**Kick-off: swivel locking carabiner for leashes and gear straps**

Our strap customers sew leashes for large dogs and straps for outdoor gear. They want a small swivel carabiner that can't be knocked open by brush or by the dog, and that one hand can work. It is an accessory, and must never carry a person.

**Use**
- The strap is flat webbing, 25 mm wide and up to 3 mm thick, sewn permanently to the swivelling end.
- The other end hooks a collar or harness ring. The clear gate opening is at least 10 mm.
- Opening takes two separate movements. Unlocking needs at most 5 N at the fingers, and opening at most 20 N at the middle of the gate.
- Let go, it shuts and locks by itself.
- The swivel turns without end and touches nothing. Its end play stays under 0.5 mm, so that it doesn't rattle.

**Strength and life**
- Breaking load is at least 4 kN lengthwise, locked, between the sewn strap and a ring.
- A large dog's lunge is about 1 kN. This happens now and then, not at every step.
- It lasts 10,000 openings.

**Size and mass**
- It is at most 105 mm long, and 50 mm wide when laid flat.
- It weighs at most 25 g, since it hangs at the dog's neck.

**Surroundings**
- It lives outdoors in rain and mud, with no oiling. Rust must not stain the strap.
- The frame is gold, our range colour, in a finish that doesn't chip off.

**Business**
- We plan 100,000 a year.
- It is a mid-priced product. Buyers will pay for one that feels solid, but not for a climbing brand's price, so cost counts in every piece.

Processes and suppliers are open. Please come back with a layout, the sums behind it, and a plain verdict on each target above.

**Design reasoning**

The brief gives me two loads. The lunge, 1 kN, comes now and then; 4 kN comes once, and the clip may bend but not part. Both run from the sewn strap, through the swivel, to a ring in the far bend. Against them stands 25 g, so I have to decide early where metal is worth its weight.

**Keeping the pull near the spine**

A symmetrical oval is the simple frame. At 40 mm wide with an 8 mm spine, its pull runs about 16 mm from the spine's centre: 4 kN × 16 mm = 64 N m before the gate helps. An asymmetric D lets the ring settle almost under the swivel. The pull then passes about 9.5 mm from the spine's centre, which gives 38 N m. I take the D.

Die-cast zinc would be cheap, but the same shape weighs 2.4 times as much as in aluminium. The frame is therefore forged 7075-T6. Its spine is about 8 mm wide. Bending pulls hardest on the inner edge, so a bead 6.2 to 7.6 mm thick runs there and thins to a 2.7 mm outer flange. The corner beside the swivel carries the whole pull, so it turns in two arcs, 1.3 mm and then 4 mm in radius.

**A lock that dragging can't slide open**

A sleeve round the gate can slide or twist. A sliding one would need only 2.4 mm of travel to uncover the nose, and anything dragged along the gate pushes just that way. I choose a twist of 100°.

At rest, solid sleeve wall stands 0.65 mm outside the frame's nose. Some 26 mm from the hinge that lets the gate move 1.4°. Turned, a 6 mm slot lines up with the nose and the gate can swing in. While it is open, the hinge leg stands in the sleeve's cut-out and keeps the sleeve twisted. Near shut, the slot's edge slides down a 30° taper on the nose and draws the gate home.

A torsion spring of 0.6 mm wire, 12.5 turns at 7.4 mm mean diameter, turns the sleeve back. Its rate is about 4.1 N mm per radian. Fitted 240° tight it gives 17 N mm, and 24 N mm after the twist. On the 11.2 mm knurl that is 24 / 5.6 = 4.3 N.

The nose ends in a key 4.4 mm wide, in a pocket behind the gate's 2.8 mm slot. After 0.3 mm of stretch the key pulls on the pocket's end and the gate takes a share, which I estimate at under 800 N at the full 4 kN.

**Shutting a gate 7 mm thick**

A torsion spring round the hinge rivet looks natural. But the fork's slot is 3.3 mm wide, and the hinge leg fills it. Even with the leg halved there is room for only two turns of 0.7 mm wire, and at 150 N mm they would see 32 × 150 / (π × 0.7³) = 4,500 MPa. So a compression spring goes into a bore along the gate, and pushes a small kinked strut against a seat in the hinge leg, 3 mm inside the rivet.

The spring has 0.9 mm wire, 4.5 mm outside, and 12 working turns, for about 10 N/mm. Compressed 4.1 mm it gives 42 N shut; the strut's 2.3 mm stroke takes it to 65 N. With the strut's slant the moment is about 155 N mm shut, peaks near 177 two fifths of the way in, and falls to about 120 fully open.

**The swivel**

A soft pin with its tail riveted over would be strong enough: 4,000 N on a 5 mm shank is 204 MPa. But every blow would set a different end play. A turned groove sets it by measurement, so I use a headed pin with a steel collar squeezed shut in a groove. The stack is 16.0 mm and the groove's far wall lies at 16.35 mm, so the play is 0.35 mm. The groove leaves a 3.2 mm neck: 4,000 / 8.04 mm² = 497 MPa. That calls for hardened 420 stainless.

The eye is a closed loop, 25.9 mm clear between its sides, with 5.9 mm between the pin's tail and the strap bar. In stainless it would be stronger, but its 2 cm³ would weigh 16 g instead of under 6 g. I keep 7075-T6 and swell the bar from 5.2 to 9 mm thick at the pin. One steel washer keeps the eye off the frame, and two turn between eye and collar.

**Making 100,000**

- Frame and eye are forged, heat treated and anodised gold. Rod for the frame is upset first, so that there is metal for the 9 mm boss. Forging asks for a flat parting plane, draft and round edges; holes, washer seats and the faces that fit the gate are cut afterwards.
- Gate (7075-T6) and sleeve (6061-T6) are turned from bar and milled. The slots suit stock cutters, and the knurl is rolled before the bore thins the wall.
- Pin and rivet are cold headed. The rivet is soft 304, with a shoulder that seats in the far cheek, so that setting it can't pinch the fork.
- Washers and collar are stamped from 304, the strut from 301 spring strip.
- Both springs are bought or coiled in stainless wire. The gate spring is pressed solid once, to keep its length.

**Putting it together**

The pin goes outward through the boss, then a washer, the eye, two washers and the collar, which is squeezed shut. On the bench the slack torsion spring slides over the gate's fork until its leg drops into a notch. The sleeve follows, with a slit over the other leg, and is wound 240°; a slave pin holds it. Gate spring and strut drop in. A fixture twists the sleeve, puts the open gate on the hinge leg and swings it shut. The rivet drives the slave pin out, and its tail is set through the cut-out with the sleeve half turned.

**Against the brief**

- Length: 93 mm, met. Width laid flat, eye included: 45 mm, met.
- Mass: a little over 26 g, missed by more than a gram. The eye, the spine's root and the springs took it, and I would not take it back from them. Would you accept 27 g at the dog's neck? If not, the frame must lose metal elsewhere before release, and its strength has to be worked out again. The model still has all of that metal.
- Strap: met, with 25.9 mm of width and 5.9 mm of depth in the middle; the bar's rounded ends cup the strap's edges a little.
- Opening: the nose lies 17.4 mm from the open gate's axis; less 5.6 mm of sleeve, that leaves 11.8 mm. Met.
- Two separate movements, a twist and then a push: met. Working them with one hand: to be tested. Unlocking: 4.3 N before friction, which leaves only 0.7 N for mud and rubbing: to be tested. If they take more, the torsion spring must be wound less. Opening: 177 N mm / 15.3 mm, about 12 N at its peak, met before friction.
- Shutting and locking by itself: to be tested. The gate closes with only 3.5 to 5 N at its tip, and grit that holds it a few degrees open also leaves it unlocked. If mud does that, the gate's slots need more room.
- Swivel: turns all round, 0.8 mm clear of the frame: met. End play: 0.35 mm at nominal sizes, which leaves 0.15 mm for the tolerances of the whole stack: these must be added up before release, and the play tested.
- Breaking load: to be tested. I estimate 4.5 kN, with the eye going first and already bent for good at 4 kN. That holds for flat webbing; a bunched strap breaks it sooner, at a load still to be worked out. If that is under 4 kN, the eye's bar must thicken.
- Lunge: to be tested. I expect about 360 MPa beside the eye's hole at 1 kN. That is under 7075-T6's yield of about 500, but too much for daily pulling. How many lunges it stands before it cracks has to be calculated first.
- 10,000 openings: to be tested. The gate spring sees 8 × 65 × 3.6 / (π × 0.9³) = 820 MPa, or 1,150 with its tight curvature. That is high, and the bore has no room for a thicker spring. If it breaks, the next must be fitted less tight, and shuts more weakly.
- Rain, mud and finish: anodised aluminium and stainless steel throughout; to be tested. Rust on the strap: not shown. The 420 pin resists it least, and its tail faces the strap. It must be passivated, or changed to 17-4 PH if it still stains.
- Never to carry a person: marked, which warns but can't prevent it. It looks like a climber's carabiner, so the words "NOT FOR CLIMBING" are forged on one side of the spine, in letters 2 mm high. They stand 0.3 mm proud of the outer flange, which takes nothing from its section, and lie lower than the bead, which shields them from wear.
- Cost: not costed. Eleven kinds of piece, two of them forged, are a lot for a mid-priced clip, so I need quotes before release.

Whether brush or the dog can knock it open isn't shown. The sleeve's locking lip is only 0.75 mm thick, so I want its strength worked out, and also want it tried with a hard push on the locked gate.

design.py (build123d, millimetres) builds the pieces and their assembly, and ends with product, the parts list, where each made piece names the folder of its shop programs. Its other words: bodies: what moves as one, the first standing still; joins: how the copies of a body hold; joints: a tree, each at 0 in the pose drawn; after: joints that move first; flexible: thin and springy; stops: copies that meet at the end of a range; loops: pins that close a linkage; springs: their two ends; order: each copy with the way it comes from, and how far; show: about six seconds of the product at work; stands: false if it is held, hung or bolted down; mounted: what a wall, door or bench holds; set: formed after fitting; carries: the load of its use; yearly: how many are made in a year; spec: the ratings, loads, sizes and flows of such a product; turn: leaves its place by turning.

FILE: design.py
"""Twist-lock carabiner with a swivel eye for 25 mm webbing."""
from math import cos, radians, sin, sqrt, tan

from build123d import *


DRAFT = tan(radians(5))
STOCK = 0.6                                             # on the boss's ends as forged

# Swivel: its axis is Y, and the boss's outer face is y = 0
BOSS_D, BOSS_L, BOSS_BLEND, BOSS_EDGE_R = 9, 6.6, 2.5, 1.5
PIVOT_HOLE = 5.1
PIN_D, PIN_TAIL, PIN_END_R = 5, 2.6, 0.8
PIN_HEAD_D, PIN_HEAD_H, PIN_RIM, PIN_FACE_D, PIN_EDGE_R = 7.3, 2.3, 1.1, 4.4, 0.5
HEAD_SEAT_W = PIN_HEAD_D - 2 * PIN_EDGE_R
HEAD_SEAT_ARCS, HEAD_SEAT_RUN = [(1.3, 55), (4, 45)], 7     # radius and angle of the corner that the whole pull turns round, and its run-out
GROOVE_D, GROOVE_W, GROOVE_R = 3.2, 1.6, 0.3            # the collar is squeezed shut in it
WASHER_D, WASHER_HOLE, WASHER_T = 8.6, 5.2, 0.8
COLLAR_T, COLLAR_GAP, COLLAR_R, COLLAR_TURN = 1.5, 1.2, 0.8, -45
END_PLAY = 0.3

# Eye: the bar's centre line from the hub round to the middle of the strap bar; 25 mm flat webbing lies between its sides
EYE_PATH = [(0, 2.75), (7.5, 2.8), (11.8, 3.9), (14.7, 9), (15.3, 14.6), (13.6, 17.9), (7.5, 19.4), (0, 19.8)]
EYE_HUB, EYE_BAR = (6, 9, 1.2), (4.7, 5.2, 1.8)         # width, thickness, corner radius
EYE_SWELL = (18, 12, 12)                                # lengths over which each falls from the hub's to the bar's
EYE_HUB_L, EYE_SEAT_W, EYE_SEAT_R = 5.5, 9, 3
EYE_Y = WASHER_T
THRUST_Y = EYE_Y + EYE_HUB_L
COLLAR_Y = THRUST_Y + 2 * WASHER_T + END_PLAY
GROOVE_Z = BOSS_L + COLLAR_Y + (COLLAR_T - GROOVE_W) / 2
PIN_L = GROOVE_Z + GROOVE_W + PIN_TAIL

# Gate: its own Z runs from the rivet to the nose, X points into the D, Y is the rivet's axis
HINGE, GATE_LEAN, GATE_SWING = (-13.9, -15.6), 17, 43
GATE = Plane(HINGE, x_dir=Vector(1, 0).rotate(Axis.Z, -GATE_LEAN), z_dir=Vector(0, -1).rotate(Axis.Z, -GATE_LEAN))
GATE_D, GATE_HEEL, GATE_TIP, GATE_EDGE = 7, -3.9, 34.6, 0.6
FORK_W, NOSE_SLOT_W = 3.3, 2.8
FORK_END, NOSE_FLOOR = 5.5, 2.1                         # end of the hinge slot, floor of the nose slot
FLARE_X, FLARE_ANGLE = -1.8, 30                         # from here outward the nose slot opens, to lead the nose in
POCKET_W, POCKET_FROM, POCKET_TO, POCKET_FLOOR, POCKET_R = 5.4, 25.7, 29.2, 1, 0.5  # takes the nose's key
WAIST_D, WAIST_FROM = 6.4, 6.8                          # the sleeve spring winds down on it
SHOULDER_D, SHOULDER_FROM, SHOULDER_TO = 9, 21.3, 24    # keeps the sleeve on, and bears it close to the lock
NOTCH_W = 1                                             # through the shoulder, for the sleeve spring's leg
BORE_D, BORE_END, BORE_POINT = 4.7, 24.2, 140           # for the gate spring
RIVET_HEAD_D, RIVET_HEAD_H, RIVET_EDGE_R = 2.7, 1.7, 0.25
RIVET_HOLE, TAIL_HOLE, RIVET_PLAY = 2.4, 1.85, 0.05
RIVET_STEP, RIVET_CONE = 2.45, 118                      # its shoulder seats in the far cheek, so that setting can't pinch the fork
RIVET_SET_H, RIVET_SET_R = 0.8, 0.5
RIVET_D, TAIL_D = RIVET_HOLE - RIVET_PLAY, TAIL_HOLE - RIVET_PLAY


def on_gate(x, z):
    """A point given across and along the shut gate, in the body's plane."""
    return tuple(GATE.from_local_coords((x, 0, z)))[:2]


# Body
WEB, LEG = 2.7, 3.4                                     # thickness of the outer flange and of the hinge leg
# Keylock at the nose's tip. It tapers outward, so that the sleeve's slot slides off it and draws the gate shut
KEY_W, KEY_Z, KEY_L, KEY_FROM, KEY_TO, KEY_R = 4.4, 28.5, 5, -3.9, 0.8, 0.6
KEY_TAPER_X, KEY_TAPER, KEY_END_R, KEY_CORNER_R = -1.3, 30, 2, 1
KEY_END = POCKET_FROM + 0.7                             # milled from the rivet hole's zero, so that the pocket's lip swings past it
TANG_R, TANG_EDGE = 3.4, 4                              # the tang's edge holds the sleeve twisted until the gate is all but shut
STOP_R = 2.1                                            # inside corner of the stops on tang and nose
TANG_T, NOSE_T, CHEEK_FROM = FORK_W - 0.1, NOSE_SLOT_W - 0.3, -5.2  # milled to fit the gate, which leaves a small step
NECK_FROM, NECK_TO = POCKET_TO - 0.3, GATE_TIP + 0.5    # the key's square shoulders pull on the pocket's end
NOSE_EDGE = 1.6                                         # the nose thins to this toward the gate, as a lead-in
SEAT, SEAT_R, SEAT_LIP = (3, 1.4), 0.8, 0.3             # the pusher's seat, to the inside of the rivet
WARNING, WARNING_AT, WARNING_SIZE, WARNING_H = "NOT FOR CLIMBING", (10.4, -33), 2.8, 0.3    # raised on the spine's outer flange, lower than the bead
# Sections from the hinge tang round to the nose: inner edge, outer edge, thickness of the bead, and of the web if it isn't WEB
BODY_ROWS = [
    (on_gate(4.2, 4), on_gate(-3.2, 4), LEG, LEG),
    (on_gate(4.4, 2), on_gate(-3.3, 2), LEG, LEG),
    (on_gate(4.4, -0.5), on_gate(-3.5, -1), LEG, LEG),
    (on_gate(4.3, -3.4), on_gate(-3.6, -4.4), LEG, LEG),
    ((-7.7, -10.9), (-14.5, -7.3), LEG, LEG),
    ((-6.6, -10), (-13.2, -5.7), 4.4, LEG),
    ((-5.4, -9), (-11.7, -4), 6.8, LEG),                # the bead ends in a round knob beside the pin's head
    ((-3.9, -7.8), (-9.5, -1.7), 5.4, LEG),
    ((-2.8, -6.8), (-7.3, -0.3), 5.2, 3),
    ((-1.5, -6.2), (-4, -0.2), 4.6),
    ((0, -6), (0, -0.2), 4.6),
    ((1.5, -6.1), (4, -0.2), 4.6),
    ((2.6, -6.4), (6.9, -0.2), 5.4),
    ((3.3, -7), (8.4, -1.7), 6.6),
    ((3.8, -8.3), (9.8, -5.3), 7.6),
    ((3.8, -11), (11.1, -10), 7.6),
    ((3.9, -16), (11.8, -16), 7),
    ((4.1, -23), (12.4, -23), 6.4),
    ((4.5, -33), (12.7, -33), 6.2),
    ((4.4, -43), (12.5, -43.5), 6.2),
    ((3.7, -52), (11.7, -53), 6.2),
    ((2.8, -57.5), (10.6, -60), 6.2),
    ((1.6, -60.2), (7.9, -65.7), 6.2),
    ((-0.3, -61.6), (2.3, -69.6), 6.2),
    ((-3, -61.8), (-3.8, -69.9), 6.2),
    ((-7.5, -60.6), (-10.4, -67.2), 6),
    ((-13.2, -57.8), (-17.2, -62.8), 5.8),
    ((-17.9, -54.2), (-22.2, -58), 5.2),
    ((-20.5, -51.6), (-25.7, -53.5), 3.8),
    (on_gate(2.6, 34.4), on_gate(-3.4, 35.2), NOSE_EDGE),
    (on_gate(1.7, 31), on_gate(-3.8, 31.2), 2.1),
    (on_gate(0.4, KEY_Z), on_gate(-2.4, KEY_Z), WEB),
]

# Sleeve, in the gate's coordinates
TWIST = 100
SLEEVE_D, SLEEVE_BORE, SLEEVE_HEEL, SLEEVE_TIP = 10.6, 9, -3.7, 28.8
MOUTH_D, MOUTH_FROM, MOUTH_EDGE = SHOULDER_D + 0.1, SHOULDER_FROM - 0.3, 0.3
BANDS, BAND_FROM, BAND_W, BAND_PITCH = 3, 6.2, 4.6, 6
KNURL_D, KNURL_STARTS, KNURL_LEAD, KNURL_DEPTH, KNURL_OVERRUN = 11.2, 30, 90, 0.2, 0.75
KNURL_V = 0.6                                           # the groove's share of the pitch
CUTOUT_R, LUG_R = 0.5, 1
CUTOUT_FLOOR = RIVET_HEAD_D / 2 + 0.1                   # the near cut-out's two edges stop on the rivet's head
FAR_FLOOR = 2.5                                         # the far one gives room to set the rivet
LAND_D, LAND_FROM, LAND_TO = GATE_D + 0.1, 3.9, 10.3    # runs on the gate
CHAMBER_D = 8.6                                         # round the sleeve spring
SLOT_W, SLOT_FROM, SLOT_AT = 6, 24.4, 95                # lets the nose out, and in again while the hinge leg holds the sleeve twisted
SLIT_W, SLIT_TO, SLIT_AT = 2, LAND_TO + 0.3, -44        # takes the sleeve spring's leg, in the fitter's sight
LIFT = KNURL_D / 2

# Sleeve spring, 17 N mm locked and 24 unlocked
COIL_WIRE, COIL_D, COIL_PITCH, COIL_FROM = 0.6, 7.4, 0.68, 11.5
COIL_START, COIL_SWEEP, COIL_PRELOAD = -21, 4506, 240   # degrees
COIL_BEND, COIL_LEG = 0.9, 2.8

# Gate spring, 42 N shut and 65 open, and its pusher; it holds the gate shut with 155 N mm
SPRING_WIRE, SPRING_D, SPRING_COILS, SPRING_FREE, SPRING_FROM = 0.9, 4.5, 12, 21, 7.3
PUSHER_T, PUSHER_W, PUSHER_ANGLE, PUSHER_BEND_R = 0.6, 2.4, 36, 2.4
PUSHER_STEM_L, PUSHER_STEM_TIP, PUSHER_SHOULDER_W, PUSHER_SHOULDER_L = 3, 1.2, 4, 0.9
PUSHER_STROKE, PUSHER_ROCK = 2.3, 17
PUSHER_KINK = SEAT[1] + SEAT[0] / tan(radians(PUSHER_ANGLE))
PUSHER_LEG = SEAT[0] / sin(radians(PUSHER_ANGLE)) + sqrt(SEAT_R**2 - PUSHER_T**2 / 4)
FLANK = -PUSHER_T / 2 - 0.25                            # the tang's side, clear of the pusher's leg
FLANK_RELIEF = 8                                        # it falls away, as the leg leans toward it until the stem bears in the spring
SEAT_PLACE = Pos(on_gate(*SEAT)) * Rot(0, 0, -90 - GATE_LEAN - PUSHER_ANGLE - FLANK_RELIEF)     # X runs along the flank


def body_section(inner, outer, bead, web=WEB):
    """A round bead at the inner edge, which falls through a hollow to the flat web."""
    across = Vector(outer) - Vector(inner)
    w, h, t = across.length, bead / 2, web / 2
    with BuildSketch(Plane(inner, x_dir=across, z_dir=across.cross(Vector(0, 0, 1)))) as section:
        with BuildLine():
            BSpline([(0, 0), (DRAFT * 0.7 * h, 0.7 * h), (DRAFT * h, h), (0.15 * w, h), (0.24 * w, h), (0.5 * w, t), (0.75 * w, t),
                     (w - 1, t), (w - DRAFT * t, t), (w - DRAFT * t / 2, t / 2), (w, 0)], [0, 0, 0, *range(9), 8, 8, 8], 3)
            mirror(about=Plane.XZ)
        make_face()
    return section.sketch


def key_forging():
    """A wedge with round ends."""
    h = KEY_W / 2
    half = [(KEY_TO, 0), (KEY_TO - DRAFT * h, h), (KEY_TAPER_X, h), (KEY_FROM + 0.1, h - (KEY_TAPER_X - KEY_FROM) * tan(radians(KEY_TAPER))), (KEY_FROM, 0)]
    with BuildPart() as key:
        with BuildSketch() as wedge:
            Polygon(*half, *[(x, -y) for x, y in half[-2:0:-1]], align=None)
            fillet([v for v in wedge.vertices() if abs(v.Y) > 0.1], KEY_R)
        extrude(amount=KEY_L, both=True)
        with BuildSketch(Plane.YZ):
            RectangleRounded(KEY_W + 0.2, KEY_L, KEY_END_R)
        extrude(amount=GATE_D, both=True, mode=Mode.INTERSECT)
        with BuildSketch(Pos((KEY_FROM + KEY_TO) / 2, 0) * Plane.XZ):
            RectangleRounded(KEY_TO - KEY_FROM + 0.2, KEY_L + 0.2, KEY_CORNER_R)
        extrude(amount=KEY_W, both=True, mode=Mode.INTERSECT)
    return GATE.location * Pos(0, 0, KEY_Z) * key.part


def body_forging():
    """The open D, with the round boss blended into its narrow end, the key on its nose and the warning on its spine."""
    r = BOSS_D / 2
    with BuildPart() as boss:
        with BuildSketch(Plane.XZ.offset(-STOCK)) as bell:
            Circle(r)
            Rectangle(BOSS_D + 4, WEB - 0.5)
            fillet([v for v in bell.vertices() if abs(v.X) < r], BOSS_BLEND)
        extrude(amount=BOSS_L + 2 * STOCK)
        with BuildSketch() as ends:
            Polygon((0, STOCK), (0, -BOSS_L - STOCK), (r - 0.3, -BOSS_L - 0.2), (r + 1.8, -BOSS_L + 2), (r + 1.8, -2), (r - 0.3, 0.2), align=None)
            fillet([v for v in ends.vertices() if 0 < v.X < r], BOSS_EDGE_R)
        revolve(axis=Axis.Y, mode=Mode.INTERSECT)
    sections = [body_section(*row) for row in BODY_ROWS]
    with BuildPart() as forging:
        loft(sections)
        add(boss.part)
        add(key_forging())
        with BuildSketch():
            with Locations(Pos(WARNING_AT) * Rot(0, 0, 90)):
                Text(WARNING, WARNING_SIZE, font_style=FontStyle.BOLD, align=(Align.CENTER, Align.CENTER))
        extrude(amount=WEB / 2 + WARNING_H)
    return forging.part


def head_seat(inset=0):
    """One side of the seat for the pin's head: the flat, a tight arc, a wide one, and the run-out."""
    with BuildLine():
        side = [Line((0, -BOSS_L - inset), (HEAD_SEAT_W / 2, -BOSS_L - inset))]
        for radius, angle in HEAD_SEAT_ARCS:
            side.append(JernArc(side[-1] @ 1, side[-1] % 1, radius - inset, -angle))
        side.append(Line(side[-1] @ 1, side[-1] @ 1 + (side[-1] % 1) * HEAD_SEAT_RUN))
    return side


def body_cuts():
    """What is cut off the forging: seats for the pin's head and the pusher, the tang's end and edge, the gate's stop on the nose, and the key's end."""
    side = head_seat()
    with BuildSketch() as cuts:
        with BuildLine():
            add(side)
            Line(side[-1] @ 1, (0, (side[-1] @ 1).Y))
            mirror(about=Plane.YZ)
        make_face()
        with Locations(Pos(HINGE) * Rot(0, 0, 180 - GATE_LEAN)):
            Rectangle(10, 6, align=(Align.CENTER, Align.MIN))
            Circle(TANG_R, mode=Mode.SUBTRACT)
            with Locations((-NOSE_FLOOR, GATE_TIP + STOP_R)):
                RectangleRounded(6, 10, STOP_R, align=Align.MAX)
            with Locations((0, KEY_END)):
                Rectangle(10, 2, align=(Align.CENTER, Align.MAX))
        Polygon(on_gate(0, 0), on_gate(TANG_EDGE, 0), on_gate(TANG_EDGE, SEAT[1]), on_gate(0, SEAT[1]), align=None, mode=Mode.SUBTRACT)
        with Locations(Pos(on_gate(TANG_EDGE, SLEEVE_HEEL - STOP_R)) * Rot(0, 0, -GATE_LEAN)):
            RectangleRounded(6, 10, STOP_R, align=(Align.MIN, Align.MAX))
        with Locations(Pos(on_gate(SEAT[0], SEAT[1] - SEAT_LIP)) * Rot(0, 0, -GATE_LEAN)):
            Rectangle(3, 3, align=(Align.MIN, Align.MAX))
        with Locations(SEAT_PLACE):
            Circle(SEAT_R)
            with Locations((0, FLANK)):
                Rectangle(6, 3, align=Align.MIN)
    return cuts.sketch


def make_body():
    with BuildPart() as body:
        add(body_forging())
        split(bisect_by=Plane.XZ)
        extrude(body_cuts(), BOSS_D, both=True, mode=Mode.SUBTRACT)
        for thickness, start, end in ((TANG_T, CHEEK_FROM, FORK_END), (NOSE_T, NECK_FROM, NECK_TO)):
            with BuildSketch(Plane.XY.offset(thickness / 2), Plane.XY.offset(-thickness / 2 - KEY_W)):
                with Locations(Pos(on_gate(0, start)) * Rot(0, 0, 180 - GATE_LEAN)):
                    Rectangle(10, end - start, align=(Align.CENTER, Align.MIN))
        extrude(amount=KEY_W, mode=Mode.SUBTRACT)
        with Locations(HINGE):
            Hole(RIVET_HOLE / 2)
        with Locations(Plane.XZ):
            Hole(PIVOT_HOLE / 2, BOSS_L + 1)
    return body.part


def eye_forging():
    """A loop of oval bar that swells toward the pin."""
    path = Spline(*EYE_PATH, *[(-x, y) for x, y in EYE_PATH[-2:0:-1]], periodic=True)
    sections = []
    for u in [k / 48 for k in range(-2, 27)]:
        w, h, r = (bar + (hub - bar) * cos(radians(90 * min(u * path.length / swell, 1))) ** 2 for hub, bar, swell in zip(EYE_HUB, EYE_BAR, EYE_SWELL))
        along = path % (u % 1)
        with BuildSketch(Plane(path @ (u % 1), x_dir=Vector(0, 0, 1).cross(along), z_dir=along)) as section:
            top = w / 2 - DRAFT * h / 2
            Polygon((w / 2, 0), (top, h / 2), (-top, h / 2), (-w / 2, 0), (-top, -h / 2), (top, -h / 2), align=None)
            fillet([v for v in section.vertices() if abs(v.Y) > 1], r)
        sections.append(section.sketch)
    with BuildPart() as forging:
        loft(sections)
        split(bisect_by=Plane.YZ)
        mirror(about=Plane.YZ)
    return forging.part


def make_eye():
    with BuildPart() as eye:
        add(eye_forging())
        split(bisect_by=Plane.XZ, keep=Keep.BOTTOM)
        with BuildSketch(Pos(0, EYE_HUB_L)):
            RectangleRounded(EYE_SEAT_W + 2 * EYE_SEAT_R, 8, EYE_SEAT_R, align=(Align.CENTER, Align.MIN))
        extrude(amount=EYE_HUB[1], both=True, mode=Mode.SUBTRACT)
        with Locations(Plane.XZ):
            Hole(PIVOT_HOLE / 2, EYE_HUB_L + 1)
    return eye.part


def make_swivel_pin():
    with BuildPart() as pin:
        with BuildSketch(Plane.XZ) as half:
            Polygon((0, -PIN_HEAD_H), (PIN_FACE_D / 2, -PIN_HEAD_H), (PIN_HEAD_D / 2, -PIN_RIM), (PIN_HEAD_D / 2, 0), (PIN_D / 2, 0), (PIN_D / 2, PIN_L), (0, PIN_L), align=None)
            fillet(half.vertices().group_by(Axis.Y)[-1].sort_by(Axis.X)[-1], PIN_END_R)
            fillet(half.vertices().group_by(Axis.X)[-1].sort_by(Axis.Y)[-1], PIN_EDGE_R)
            with Locations((GROOVE_D / 2, GROOVE_Z)):
                RectangleRounded(PIN_D, GROOVE_W, GROOVE_R, align=Align.MIN, mode=Mode.SUBTRACT)
        revolve(axis=Axis.Z)
    return pin.part


def make_washer():
    with BuildPart() as washer:
        with BuildSketch():
            Circle(WASHER_D / 2)
            Circle(WASHER_HOLE / 2, mode=Mode.SUBTRACT)
        extrude(amount=WASHER_T)
    return washer.part


def make_collar():
    with BuildPart() as collar:
        with BuildSketch(Plane.XZ) as section:
            with Locations((GROOVE_D / 2, 0)):
                Rectangle((WASHER_D - GROOVE_D) / 2, COLLAR_T, align=Align.MIN)
            fillet(section.vertices().group_by(Axis.X)[0], GROOVE_R)
        revolve(axis=Axis.Z)
        with BuildSketch() as ring:
            Circle(WASHER_D / 2)
            Rectangle(COLLAR_GAP, WASHER_D, align=(Align.CENTER, Align.MIN), mode=Mode.SUBTRACT)
            fillet([v for v in ring.vertices() if v.Y > 1], COLLAR_R)
        extrude(amount=COLLAR_T, mode=Mode.INTERSECT)
    return collar.part


def stepped(d, tail_d, top, bottom):
    """Half the section of the rivet's shank, or of its hole."""
    cone = (d - tail_d) / 2 / tan(radians(RIVET_CONE / 2))
    return [(0, top), (d / 2, top), (d / 2, -RIVET_STEP), (tail_d / 2, -RIVET_STEP - cone), (tail_d / 2, bottom), (0, bottom)][::-1]


def make_gate():
    r = GATE_D / 2
    with BuildPart() as gate:
        with BuildSketch(Plane.XZ) as half:
            Polygon((BORE_D / 2, GATE_HEEL), (r, GATE_HEEL), (r, WAIST_FROM), (WAIST_D / 2, WAIST_FROM + 1), (WAIST_D / 2, SHOULDER_FROM),
                    (SHOULDER_D / 2, SHOULDER_FROM), (SHOULDER_D / 2, SHOULDER_TO), (r, SHOULDER_TO), (r, GATE_TIP), (0, GATE_TIP),
                    (0, BORE_END + BORE_D / 2 / tan(radians(BORE_POINT / 2))), (BORE_D / 2, BORE_END), align=None)
            fillet([v for v in half.vertices() if v.X > r - 0.1 and not 0 < v.Y < POCKET_TO], GATE_EDGE)
        revolve(axis=Axis.Z)
        with BuildSketch(Plane.YZ):
            SlotCenterPoint((0, GATE_HEEL), (0, FORK_END - FORK_W / 2), FORK_W)
        extrude(amount=GATE_D, both=True, mode=Mode.SUBTRACT)
        with BuildSketch(Plane.YZ.offset(NOSE_FLOOR)):
            SlotCenterPoint((0, GATE_TIP), (0, KEY_Z), NOSE_SLOT_W)
        with BuildSketch(Plane.YZ.offset(POCKET_FLOOR)):
            with Locations((0, (POCKET_FROM + POCKET_TO) / 2)):
                RectangleRounded(POCKET_W, POCKET_TO - POCKET_FROM, POCKET_R)
        with BuildSketch(Plane.YZ.offset(-WAIST_D / 2)):
            with Locations((0, SHOULDER_FROM)):
                Rectangle(NOTCH_W, POCKET_FROM - SHOULDER_FROM, align=(Align.CENTER, Align.MIN))
        extrude(amount=-GATE_D, mode=Mode.SUBTRACT)
        with BuildSketch(Plane.XY.offset(KEY_Z)):
            with Locations((FLARE_X + NOSE_SLOT_W / 2 / tan(radians(FLARE_ANGLE)), 0)):
                Polygon((0, 0), *[Vector(-GATE_D, 0).rotate(Axis.Z, side * FLARE_ANGLE) for side in (-1, 1)], align=None)
        extrude(amount=GATE_TIP - KEY_Z, mode=Mode.SUBTRACT)
        with BuildSketch():
            Polygon(*stepped(RIVET_HOLE, TAIL_HOLE, GATE_D, -GATE_D), align=None)
        revolve(axis=Axis.Y, mode=Mode.SUBTRACT)
    return gate.part


def make_rivet():
    with BuildPart() as rivet:
        with BuildSketch(Plane.XZ):
            Polygon(*stepped(RIVET_D, TAIL_D, GATE_D / 2, -GATE_D / 2), align=None)
        revolve(axis=Axis.Z)
        with Locations((0, 0, GATE_D / 2)):
            Cylinder(RIVET_HEAD_D / 2, RIVET_HEAD_H, align=(Align.CENTER, Align.CENTER, Align.MIN))
        with Locations((0, 0, -GATE_D / 2)):
            Cylinder(RIVET_HEAD_D / 2, RIVET_SET_H, align=(Align.CENTER, Align.CENTER, Align.MAX))
        fillet(rivet.edges().sort_by(Axis.Z)[-1], RIVET_EDGE_R)
        fillet(rivet.edges().sort_by(Axis.Z)[0], RIVET_SET_R)
    return rivet.part

def knurled_band():
    """The diamonds that right-hand and left-hand V grooves leave of a band."""
    root, length = KNURL_D / 2 - KNURL_DEPTH, BAND_W + 2 * KNURL_OVERRUN
    with BuildSketch(Plane.XY.offset(-KNURL_OVERRUN)) as star:
        Polygon(*[Vector(root + k % 2 * KNURL_DEPTH / KNURL_V, 0).rotate(Axis.Z, 180 * k / KNURL_STARTS) for k in range(2 * KNURL_STARTS)], align=None)
    with BuildPart() as band:
        with BuildSketch(Rot(0, 0, 1)):
            Circle(KNURL_D / 2)
            Circle(SLEEVE_D / 2, mode=Mode.SUBTRACT)
        extrude(amount=BAND_W)
        for hand in (1, -1):
            add(Solid.extrude_linear_with_rotation(star.face(), (0, 0, 0), (0, 0, length), hand * 360 * length / KNURL_LEAD), mode=Mode.INTERSECT)
    return band.part

def cutout(floor):
    stop = RIVET_HEAD_D / 2
    with BuildPart() as room:
        with BuildSketch(Plane.XZ) as edge:
            Polygon((-SLEEVE_D, floor), (-SLEEVE_D, SLEEVE_HEEL - 1), (stop + 2, SLEEVE_HEEL - 1), (stop + 2, SLEEVE_HEEL), (stop, SLEEVE_HEEL), (stop, floor), align=None)
            for z, radius in ((floor, CUTOUT_R), (SLEEVE_HEEL, LUG_R)):
                fillet(edge.vertices().sort_by_distance((stop, z))[0], radius)
        extrude(amount=-SLEEVE_D)
        split(bisect_by=Plane.YZ.rotated((0, 0, TWIST / 2)))
        mirror(about=Plane.YZ.rotated((0, 0, TWIST / 2)))
    return room.part


def make_sleeve():
    band, near, far = knurled_band(), cutout(CUTOUT_FLOOR), Rot(0, 0, 180) * cutout(FAR_FLOOR)
    with BuildPart() as sleeve:
        with BuildSketch(Plane.XZ) as wall:
            for bore, start, end in ((SLEEVE_BORE, SLEEVE_HEEL, LAND_FROM), (LAND_D, LAND_FROM, LAND_TO), (CHAMBER_D, LAND_TO, MOUTH_FROM), (MOUTH_D, MOUTH_FROM, SLEEVE_TIP)):
                with Locations((bore / 2, start)):
                    Rectangle((SLEEVE_D - bore) / 2, end - start, align=Align.MIN)
            chamfer(wall.vertices().group_by(Axis.Y)[-1].sort_by(Axis.X)[0], MOUTH_EDGE)
        revolve(axis=Axis.Z)
        add([near, far], mode=Mode.SUBTRACT)
        with BuildSketch(Plane.YZ.rotated((0, 0, SLOT_AT))):
            SlotCenterPoint((0, SLEEVE_TIP), (0, SLOT_FROM + SLOT_W / 2), SLOT_W)
        extrude(amount=-SLEEVE_D, mode=Mode.SUBTRACT)
    slit = Rot(0, 0, SLIT_AT) * Box(SLEEVE_D, SLIT_W, SLIT_TO, align=(Align.MIN, Align.CENTER, Align.MIN))
    return sleeve.part.fuse(*[Pos(0, 0, BAND_FROM + k * BAND_PITCH) * band for k in range(BANDS)], glue=True) - slit


def coil_path():
    """A leg in the sleeve's slit, right-hand coils that tighten as the sleeve is turned, and a leg in the gate's notch."""
    coil = Rot(0, 0, COIL_START) * Helix(COIL_PITCH, COIL_PITCH * COIL_SWEEP / 360, COIL_D / 2, (0, 0, COIL_FROM))
    down = (coil % 0).cross(Vector(1, 0).rotate(Axis.Z, COIL_START))
    up = Vector(1, 0).rotate(Axis.Z, COIL_START + COIL_SWEEP).cross(coil % 1)
    first, last = coil @ 0 + (down - coil % 0) * COIL_BEND, coil @ 1 + (up + coil % 1) * COIL_BEND
    with BuildLine() as path:
        Line(first + down * COIL_LEG, first)
        TangentArc(first, coil @ 0, tangent=-down)
        add(coil)
        TangentArc(coil @ 1, last, tangent=coil % 1)
        Line(last, last + up * COIL_LEG)
    return path.wire()


def make_sleeve_spring():
    path = coil_path()
    with BuildPart() as spring:
        with BuildSketch(Plane(path @ 0, z_dir=path % 0)):
            Circle(COIL_WIRE / 2)
        sweep(path=path, is_frenet=True)
    return spring.part


def make_gate_spring():
    with BuildPart() as spring:
        with BuildSketch():
            Circle(SPRING_D / 2)
            Circle(SPRING_D / 2 - SPRING_WIRE, mode=Mode.SUBTRACT)
        extrude(amount=BORE_END - SPRING_FROM)
    return spring.part


def pusher_outline(toe):
    """The whole outline of the flat, from the toe: the leg, a shoulder under the spring, and the stem, which tapers so that it can rock in the spring."""
    leg, shoulder, back = PUSHER_W / 2, PUSHER_SHOULDER_W / 2, SPRING_FROM - PUSHER_SHOULDER_L
    half = [(leg, toe), (leg, back), (shoulder, back), (shoulder, SPRING_FROM), (leg, SPRING_FROM), (PUSHER_STEM_TIP / 2, SPRING_FROM + PUSHER_STEM_L)]
    return half + [(-x, y) for x, y in half[::-1]]


def make_pusher():
    with BuildPart() as pusher:
        with BuildSketch(Plane.XZ):
            with BuildLine():
                FilletPolyline(Vector(0, PUSHER_KINK) + Vector(0, -PUSHER_LEG).rotate(Axis.Z, PUSHER_ANGLE), (0, PUSHER_KINK), (0, BORE_END), radius=PUSHER_BEND_R + PUSHER_T / 2)
            trace(line_width=PUSHER_T)
        extrude(amount=PUSHER_SHOULDER_W, both=True)
        with BuildSketch(Plane.YZ) as outline:
            Polygon(*pusher_outline(0), align=None)
            fillet(outline.vertices(), PUSHER_T / 2)
        extrude(amount=GATE_D, both=True, mode=Mode.INTERSECT)
    return pusher.part


if __name__ == "__main__":
    flat = Pos(0, 0, LIFT)
    gate = flat * GATE.location
    swivel = flat * Rot(-90, 0, 0)
    washer = make_washer()
    assembly = Compound(children=[
        flat * make_body(),  # Body-1
        flat * Pos(0, EYE_Y) * make_eye(),  # Eye-1
        swivel * Pos(0, 0, -BOSS_L) * make_swivel_pin(),  # Swivel pin-1
        *[swivel * Pos(0, 0, y) * washer for y in (0, THRUST_Y, THRUST_Y + WASHER_T)],  # Washer
        swivel * Pos(0, 0, COLLAR_Y) * Rot(0, 0, 180 + COLLAR_TURN) * make_collar(),  # Collar-1
        gate * make_gate(),  # Gate-1
        flat * Pos(HINGE) * make_rivet(),  # Rivet-1
        gate * make_sleeve(),  # Sleeve-1
        gate * make_sleeve_spring(),  # Sleeve spring-1
        gate * Pos(0, 0, SPRING_FROM) * make_gate_spring(),  # Gate spring-1
        gate * make_pusher(),  # Pusher-1
    ])


def placed(point):
    """A point of the gate's coordinates in the product's."""
    return list(GATE.from_local_coords(point) + Vector(0, 0, LIFT))


ALONG = GATE.z_dir
BREAKING_LOAD = 4000
GOLD, STEEL = "#bba270 anodised aluminium", "stainless steel"
product = {
    "name": "Swivel-eye twist-lock carabiner",
    "yearly": 100000,
    "pieces": {
        "Body": {"folder": "body", "material": "aluminium 7075-T6", "finish": GOLD},
        "Eye": {"folder": "eye", "material": "aluminium 7075-T6", "finish": GOLD},
        "Swivel pin": {"folder": "swivel_pin", "material": "stainless steel 420", "finish": STEEL},
        "Washer": {"folder": "washer", "material": "stainless steel 304", "finish": STEEL},
        "Collar": {"folder": "collar", "material": "stainless steel 304", "finish": STEEL, "set": True},
        "Gate": {"folder": "gate", "material": "aluminium 7075-T6", "finish": "#e4e6ea anodised aluminium"},
        "Rivet": {"folder": "rivet", "material": "stainless steel 304", "finish": STEEL, "set": True},
        "Sleeve": {"folder": "sleeve", "material": "aluminium 6061-T6", "finish": GOLD},
        "Sleeve spring": {"folder": "sleeve_spring", "material": "stainless spring steel 301", "finish": STEEL, "flexible": True},
        "Gate spring": {"folder": "gate_spring", "material": "stainless spring steel 301", "finish": STEEL},
        "Pusher": {"folder": "pusher", "material": "stainless spring steel 301", "finish": STEEL},
    },
    "bodies": {"frame": ["Body-1"], "pin": ["Swivel pin-1", "Collar-1"], "eye": ["Eye-1"],
               "gate": ["Gate-1", "Rivet-1", "Gate spring-1", "Sleeve spring-1"], "sleeve": ["Sleeve-1"], "pusher": ["Pusher-1"]},
    "joins": [["Collar-1", "Swivel pin-1", "crimp"], ["Rivet-1", "Gate-1", "stake"]],
    "joints": [
        {"name": "pin", "type": "hinge", "on": "frame", "moves": "pin", "at": [0, -BOSS_L / 2, LIFT], "axis": [0, 1, 0]},
        {"name": "swivel", "type": "hinge", "on": "pin", "moves": "eye", "at": [0, EYE_Y + EYE_HUB_L / 2, LIFT], "axis": [0, 1, 0]},
        {"name": "gate", "type": "hinge", "on": "frame", "moves": "gate", "at": [*HINGE, LIFT], "axis": [0, 0, 1], "range": [0, GATE_SWING], "after": {"twist": TWIST}},
        {"name": "twist", "type": "hinge", "on": "gate", "moves": "sleeve", "at": placed((0, 0, LAND_FROM)), "axis": list(-ALONG), "range": [0, TWIST]},
        {"name": "push", "type": "turn-slide", "on": "gate", "moves": "pusher", "at": placed((0, 0, SPRING_FROM)), "axis": list(ALONG), "about": [0, 0, 1],
         "range": {"slide": [0, PUSHER_STROKE], "turn": [0, PUSHER_ROCK]}},
    ],
    "stops": [
        {"joint": "gate", "at": 0, "between": ["Gate-1", "Body-1"]},
        {"joint": "gate", "at": GATE_SWING, "between": ["Gate-1", "Body-1"]},
        {"joint": "twist", "at": 0, "between": ["Sleeve-1", "Rivet-1"]},
        {"joint": "twist", "at": TWIST, "between": ["Sleeve-1", "Rivet-1"]},
    ],
    "loops": [{"between": ["pusher", "frame"], "at": [*on_gate(*SEAT), LIFT], "axis": [0, 0, 1]}],     # the pusher's toe rocks in its seat, where the spring keeps it
    "springs": [
        {"copy": "Gate spring-1", "from": ["pusher", placed((0, 0, SPRING_FROM))], "to": ["gate", placed((0, 0, BORE_END))]},
        {"copy": "Sleeve spring-1", "from": ["sleeve", placed(coil_path() @ 0)], "to": ["gate", placed(coil_path() @ 1)]},
    ],
    "order": [
        {"put": ["Body-1"]},
        {"put": ["Swivel pin-1"], "path": [[0, -20, 0], [0, 0, 15]]},
        {"put": ["Washer-1"], "from": [0, 1, 0], "travel": 15},
        {"put": ["Eye-1"], "from": [0, 1, 0], "travel": 15},
        {"put": ["Washer-2"], "path": [[0, 6.5, 0], [0, 0, 15]]},
        {"put": ["Washer-3"], "path": [[0, 6.5, 0], [0, 0, 15]]},
        {"put": ["Collar-1"], "from": list(Vector(0, 0, -1).rotate(Axis.Y, COLLAR_TURN)), "travel": 12},
        {"group": "gate", "steps": [
            {"put": ["Gate-1"]},
            # It goes on first and in sight, slack and so wider than it is drawn
            {"put": ["Sleeve spring-1"], "from": list(-ALONG), "travel": 30},
            {"put": ["Sleeve-1"], "from": list(-ALONG), "travel": 40},
            {"put": ["Gate spring-1"], "from": list(-ALONG), "travel": 30},
            {"put": ["Pusher-1"], "from": list(-ALONG), "travel": 25},
        ]},
        # A slave pin in the far cheek keeps the sleeve on and wound. A fixture twists it, sets the open gate on the tang and shuts it;
        {"put": ["@gate"], "turn": {"at": [*HINGE, LIFT], "axis": [0, 0, 1], "angle": 30}, "path": [list(ALONG.rotate(Axis.Z, 30) * 8), [0, 0, 20]]},
        # It pushes the slave pin out, and is set with the sleeve half turned, in the middle of both cut-outs
        {"put": ["Rivet-1"], "from": [0, 0, 1], "travel": 15},
    ],
    "show": [
        {"move": {"twist": TWIST}, "seconds": 1},
        {"move": {"gate": GATE_SWING}, "seconds": 1.2},
        {"move": {"gate": 0}, "seconds": 0.8},
        {"move": {"twist": 0}, "seconds": 0.6},
        {"move": {"swivel": 360}, "seconds": 2.4},
    ],
    "carries": [{"on": ["Body-1"], "newtons": BREAKING_LOAD, "way": [0, -1, 0]}],
    "stands": False,
    "mounted": ["Eye-1"],   # held by the strap that is sewn round its bar
    "spec": {"size": [93, 45, 11], "grams": 26, "use": "outdoor",
             "loads": [{"on": "Body-1", "newtons": BREAKING_LOAD, "way": [0, -1, 0], "at": [0, -62, LIFT]},
                       {"on": "Eye-1", "newtons": BREAKING_LOAD, "way": [0, 1, 0], "at": [0, EYE_Y + EYE_PATH[-1][1] - EYE_BAR[0] / 2, LIFT]}]},
}
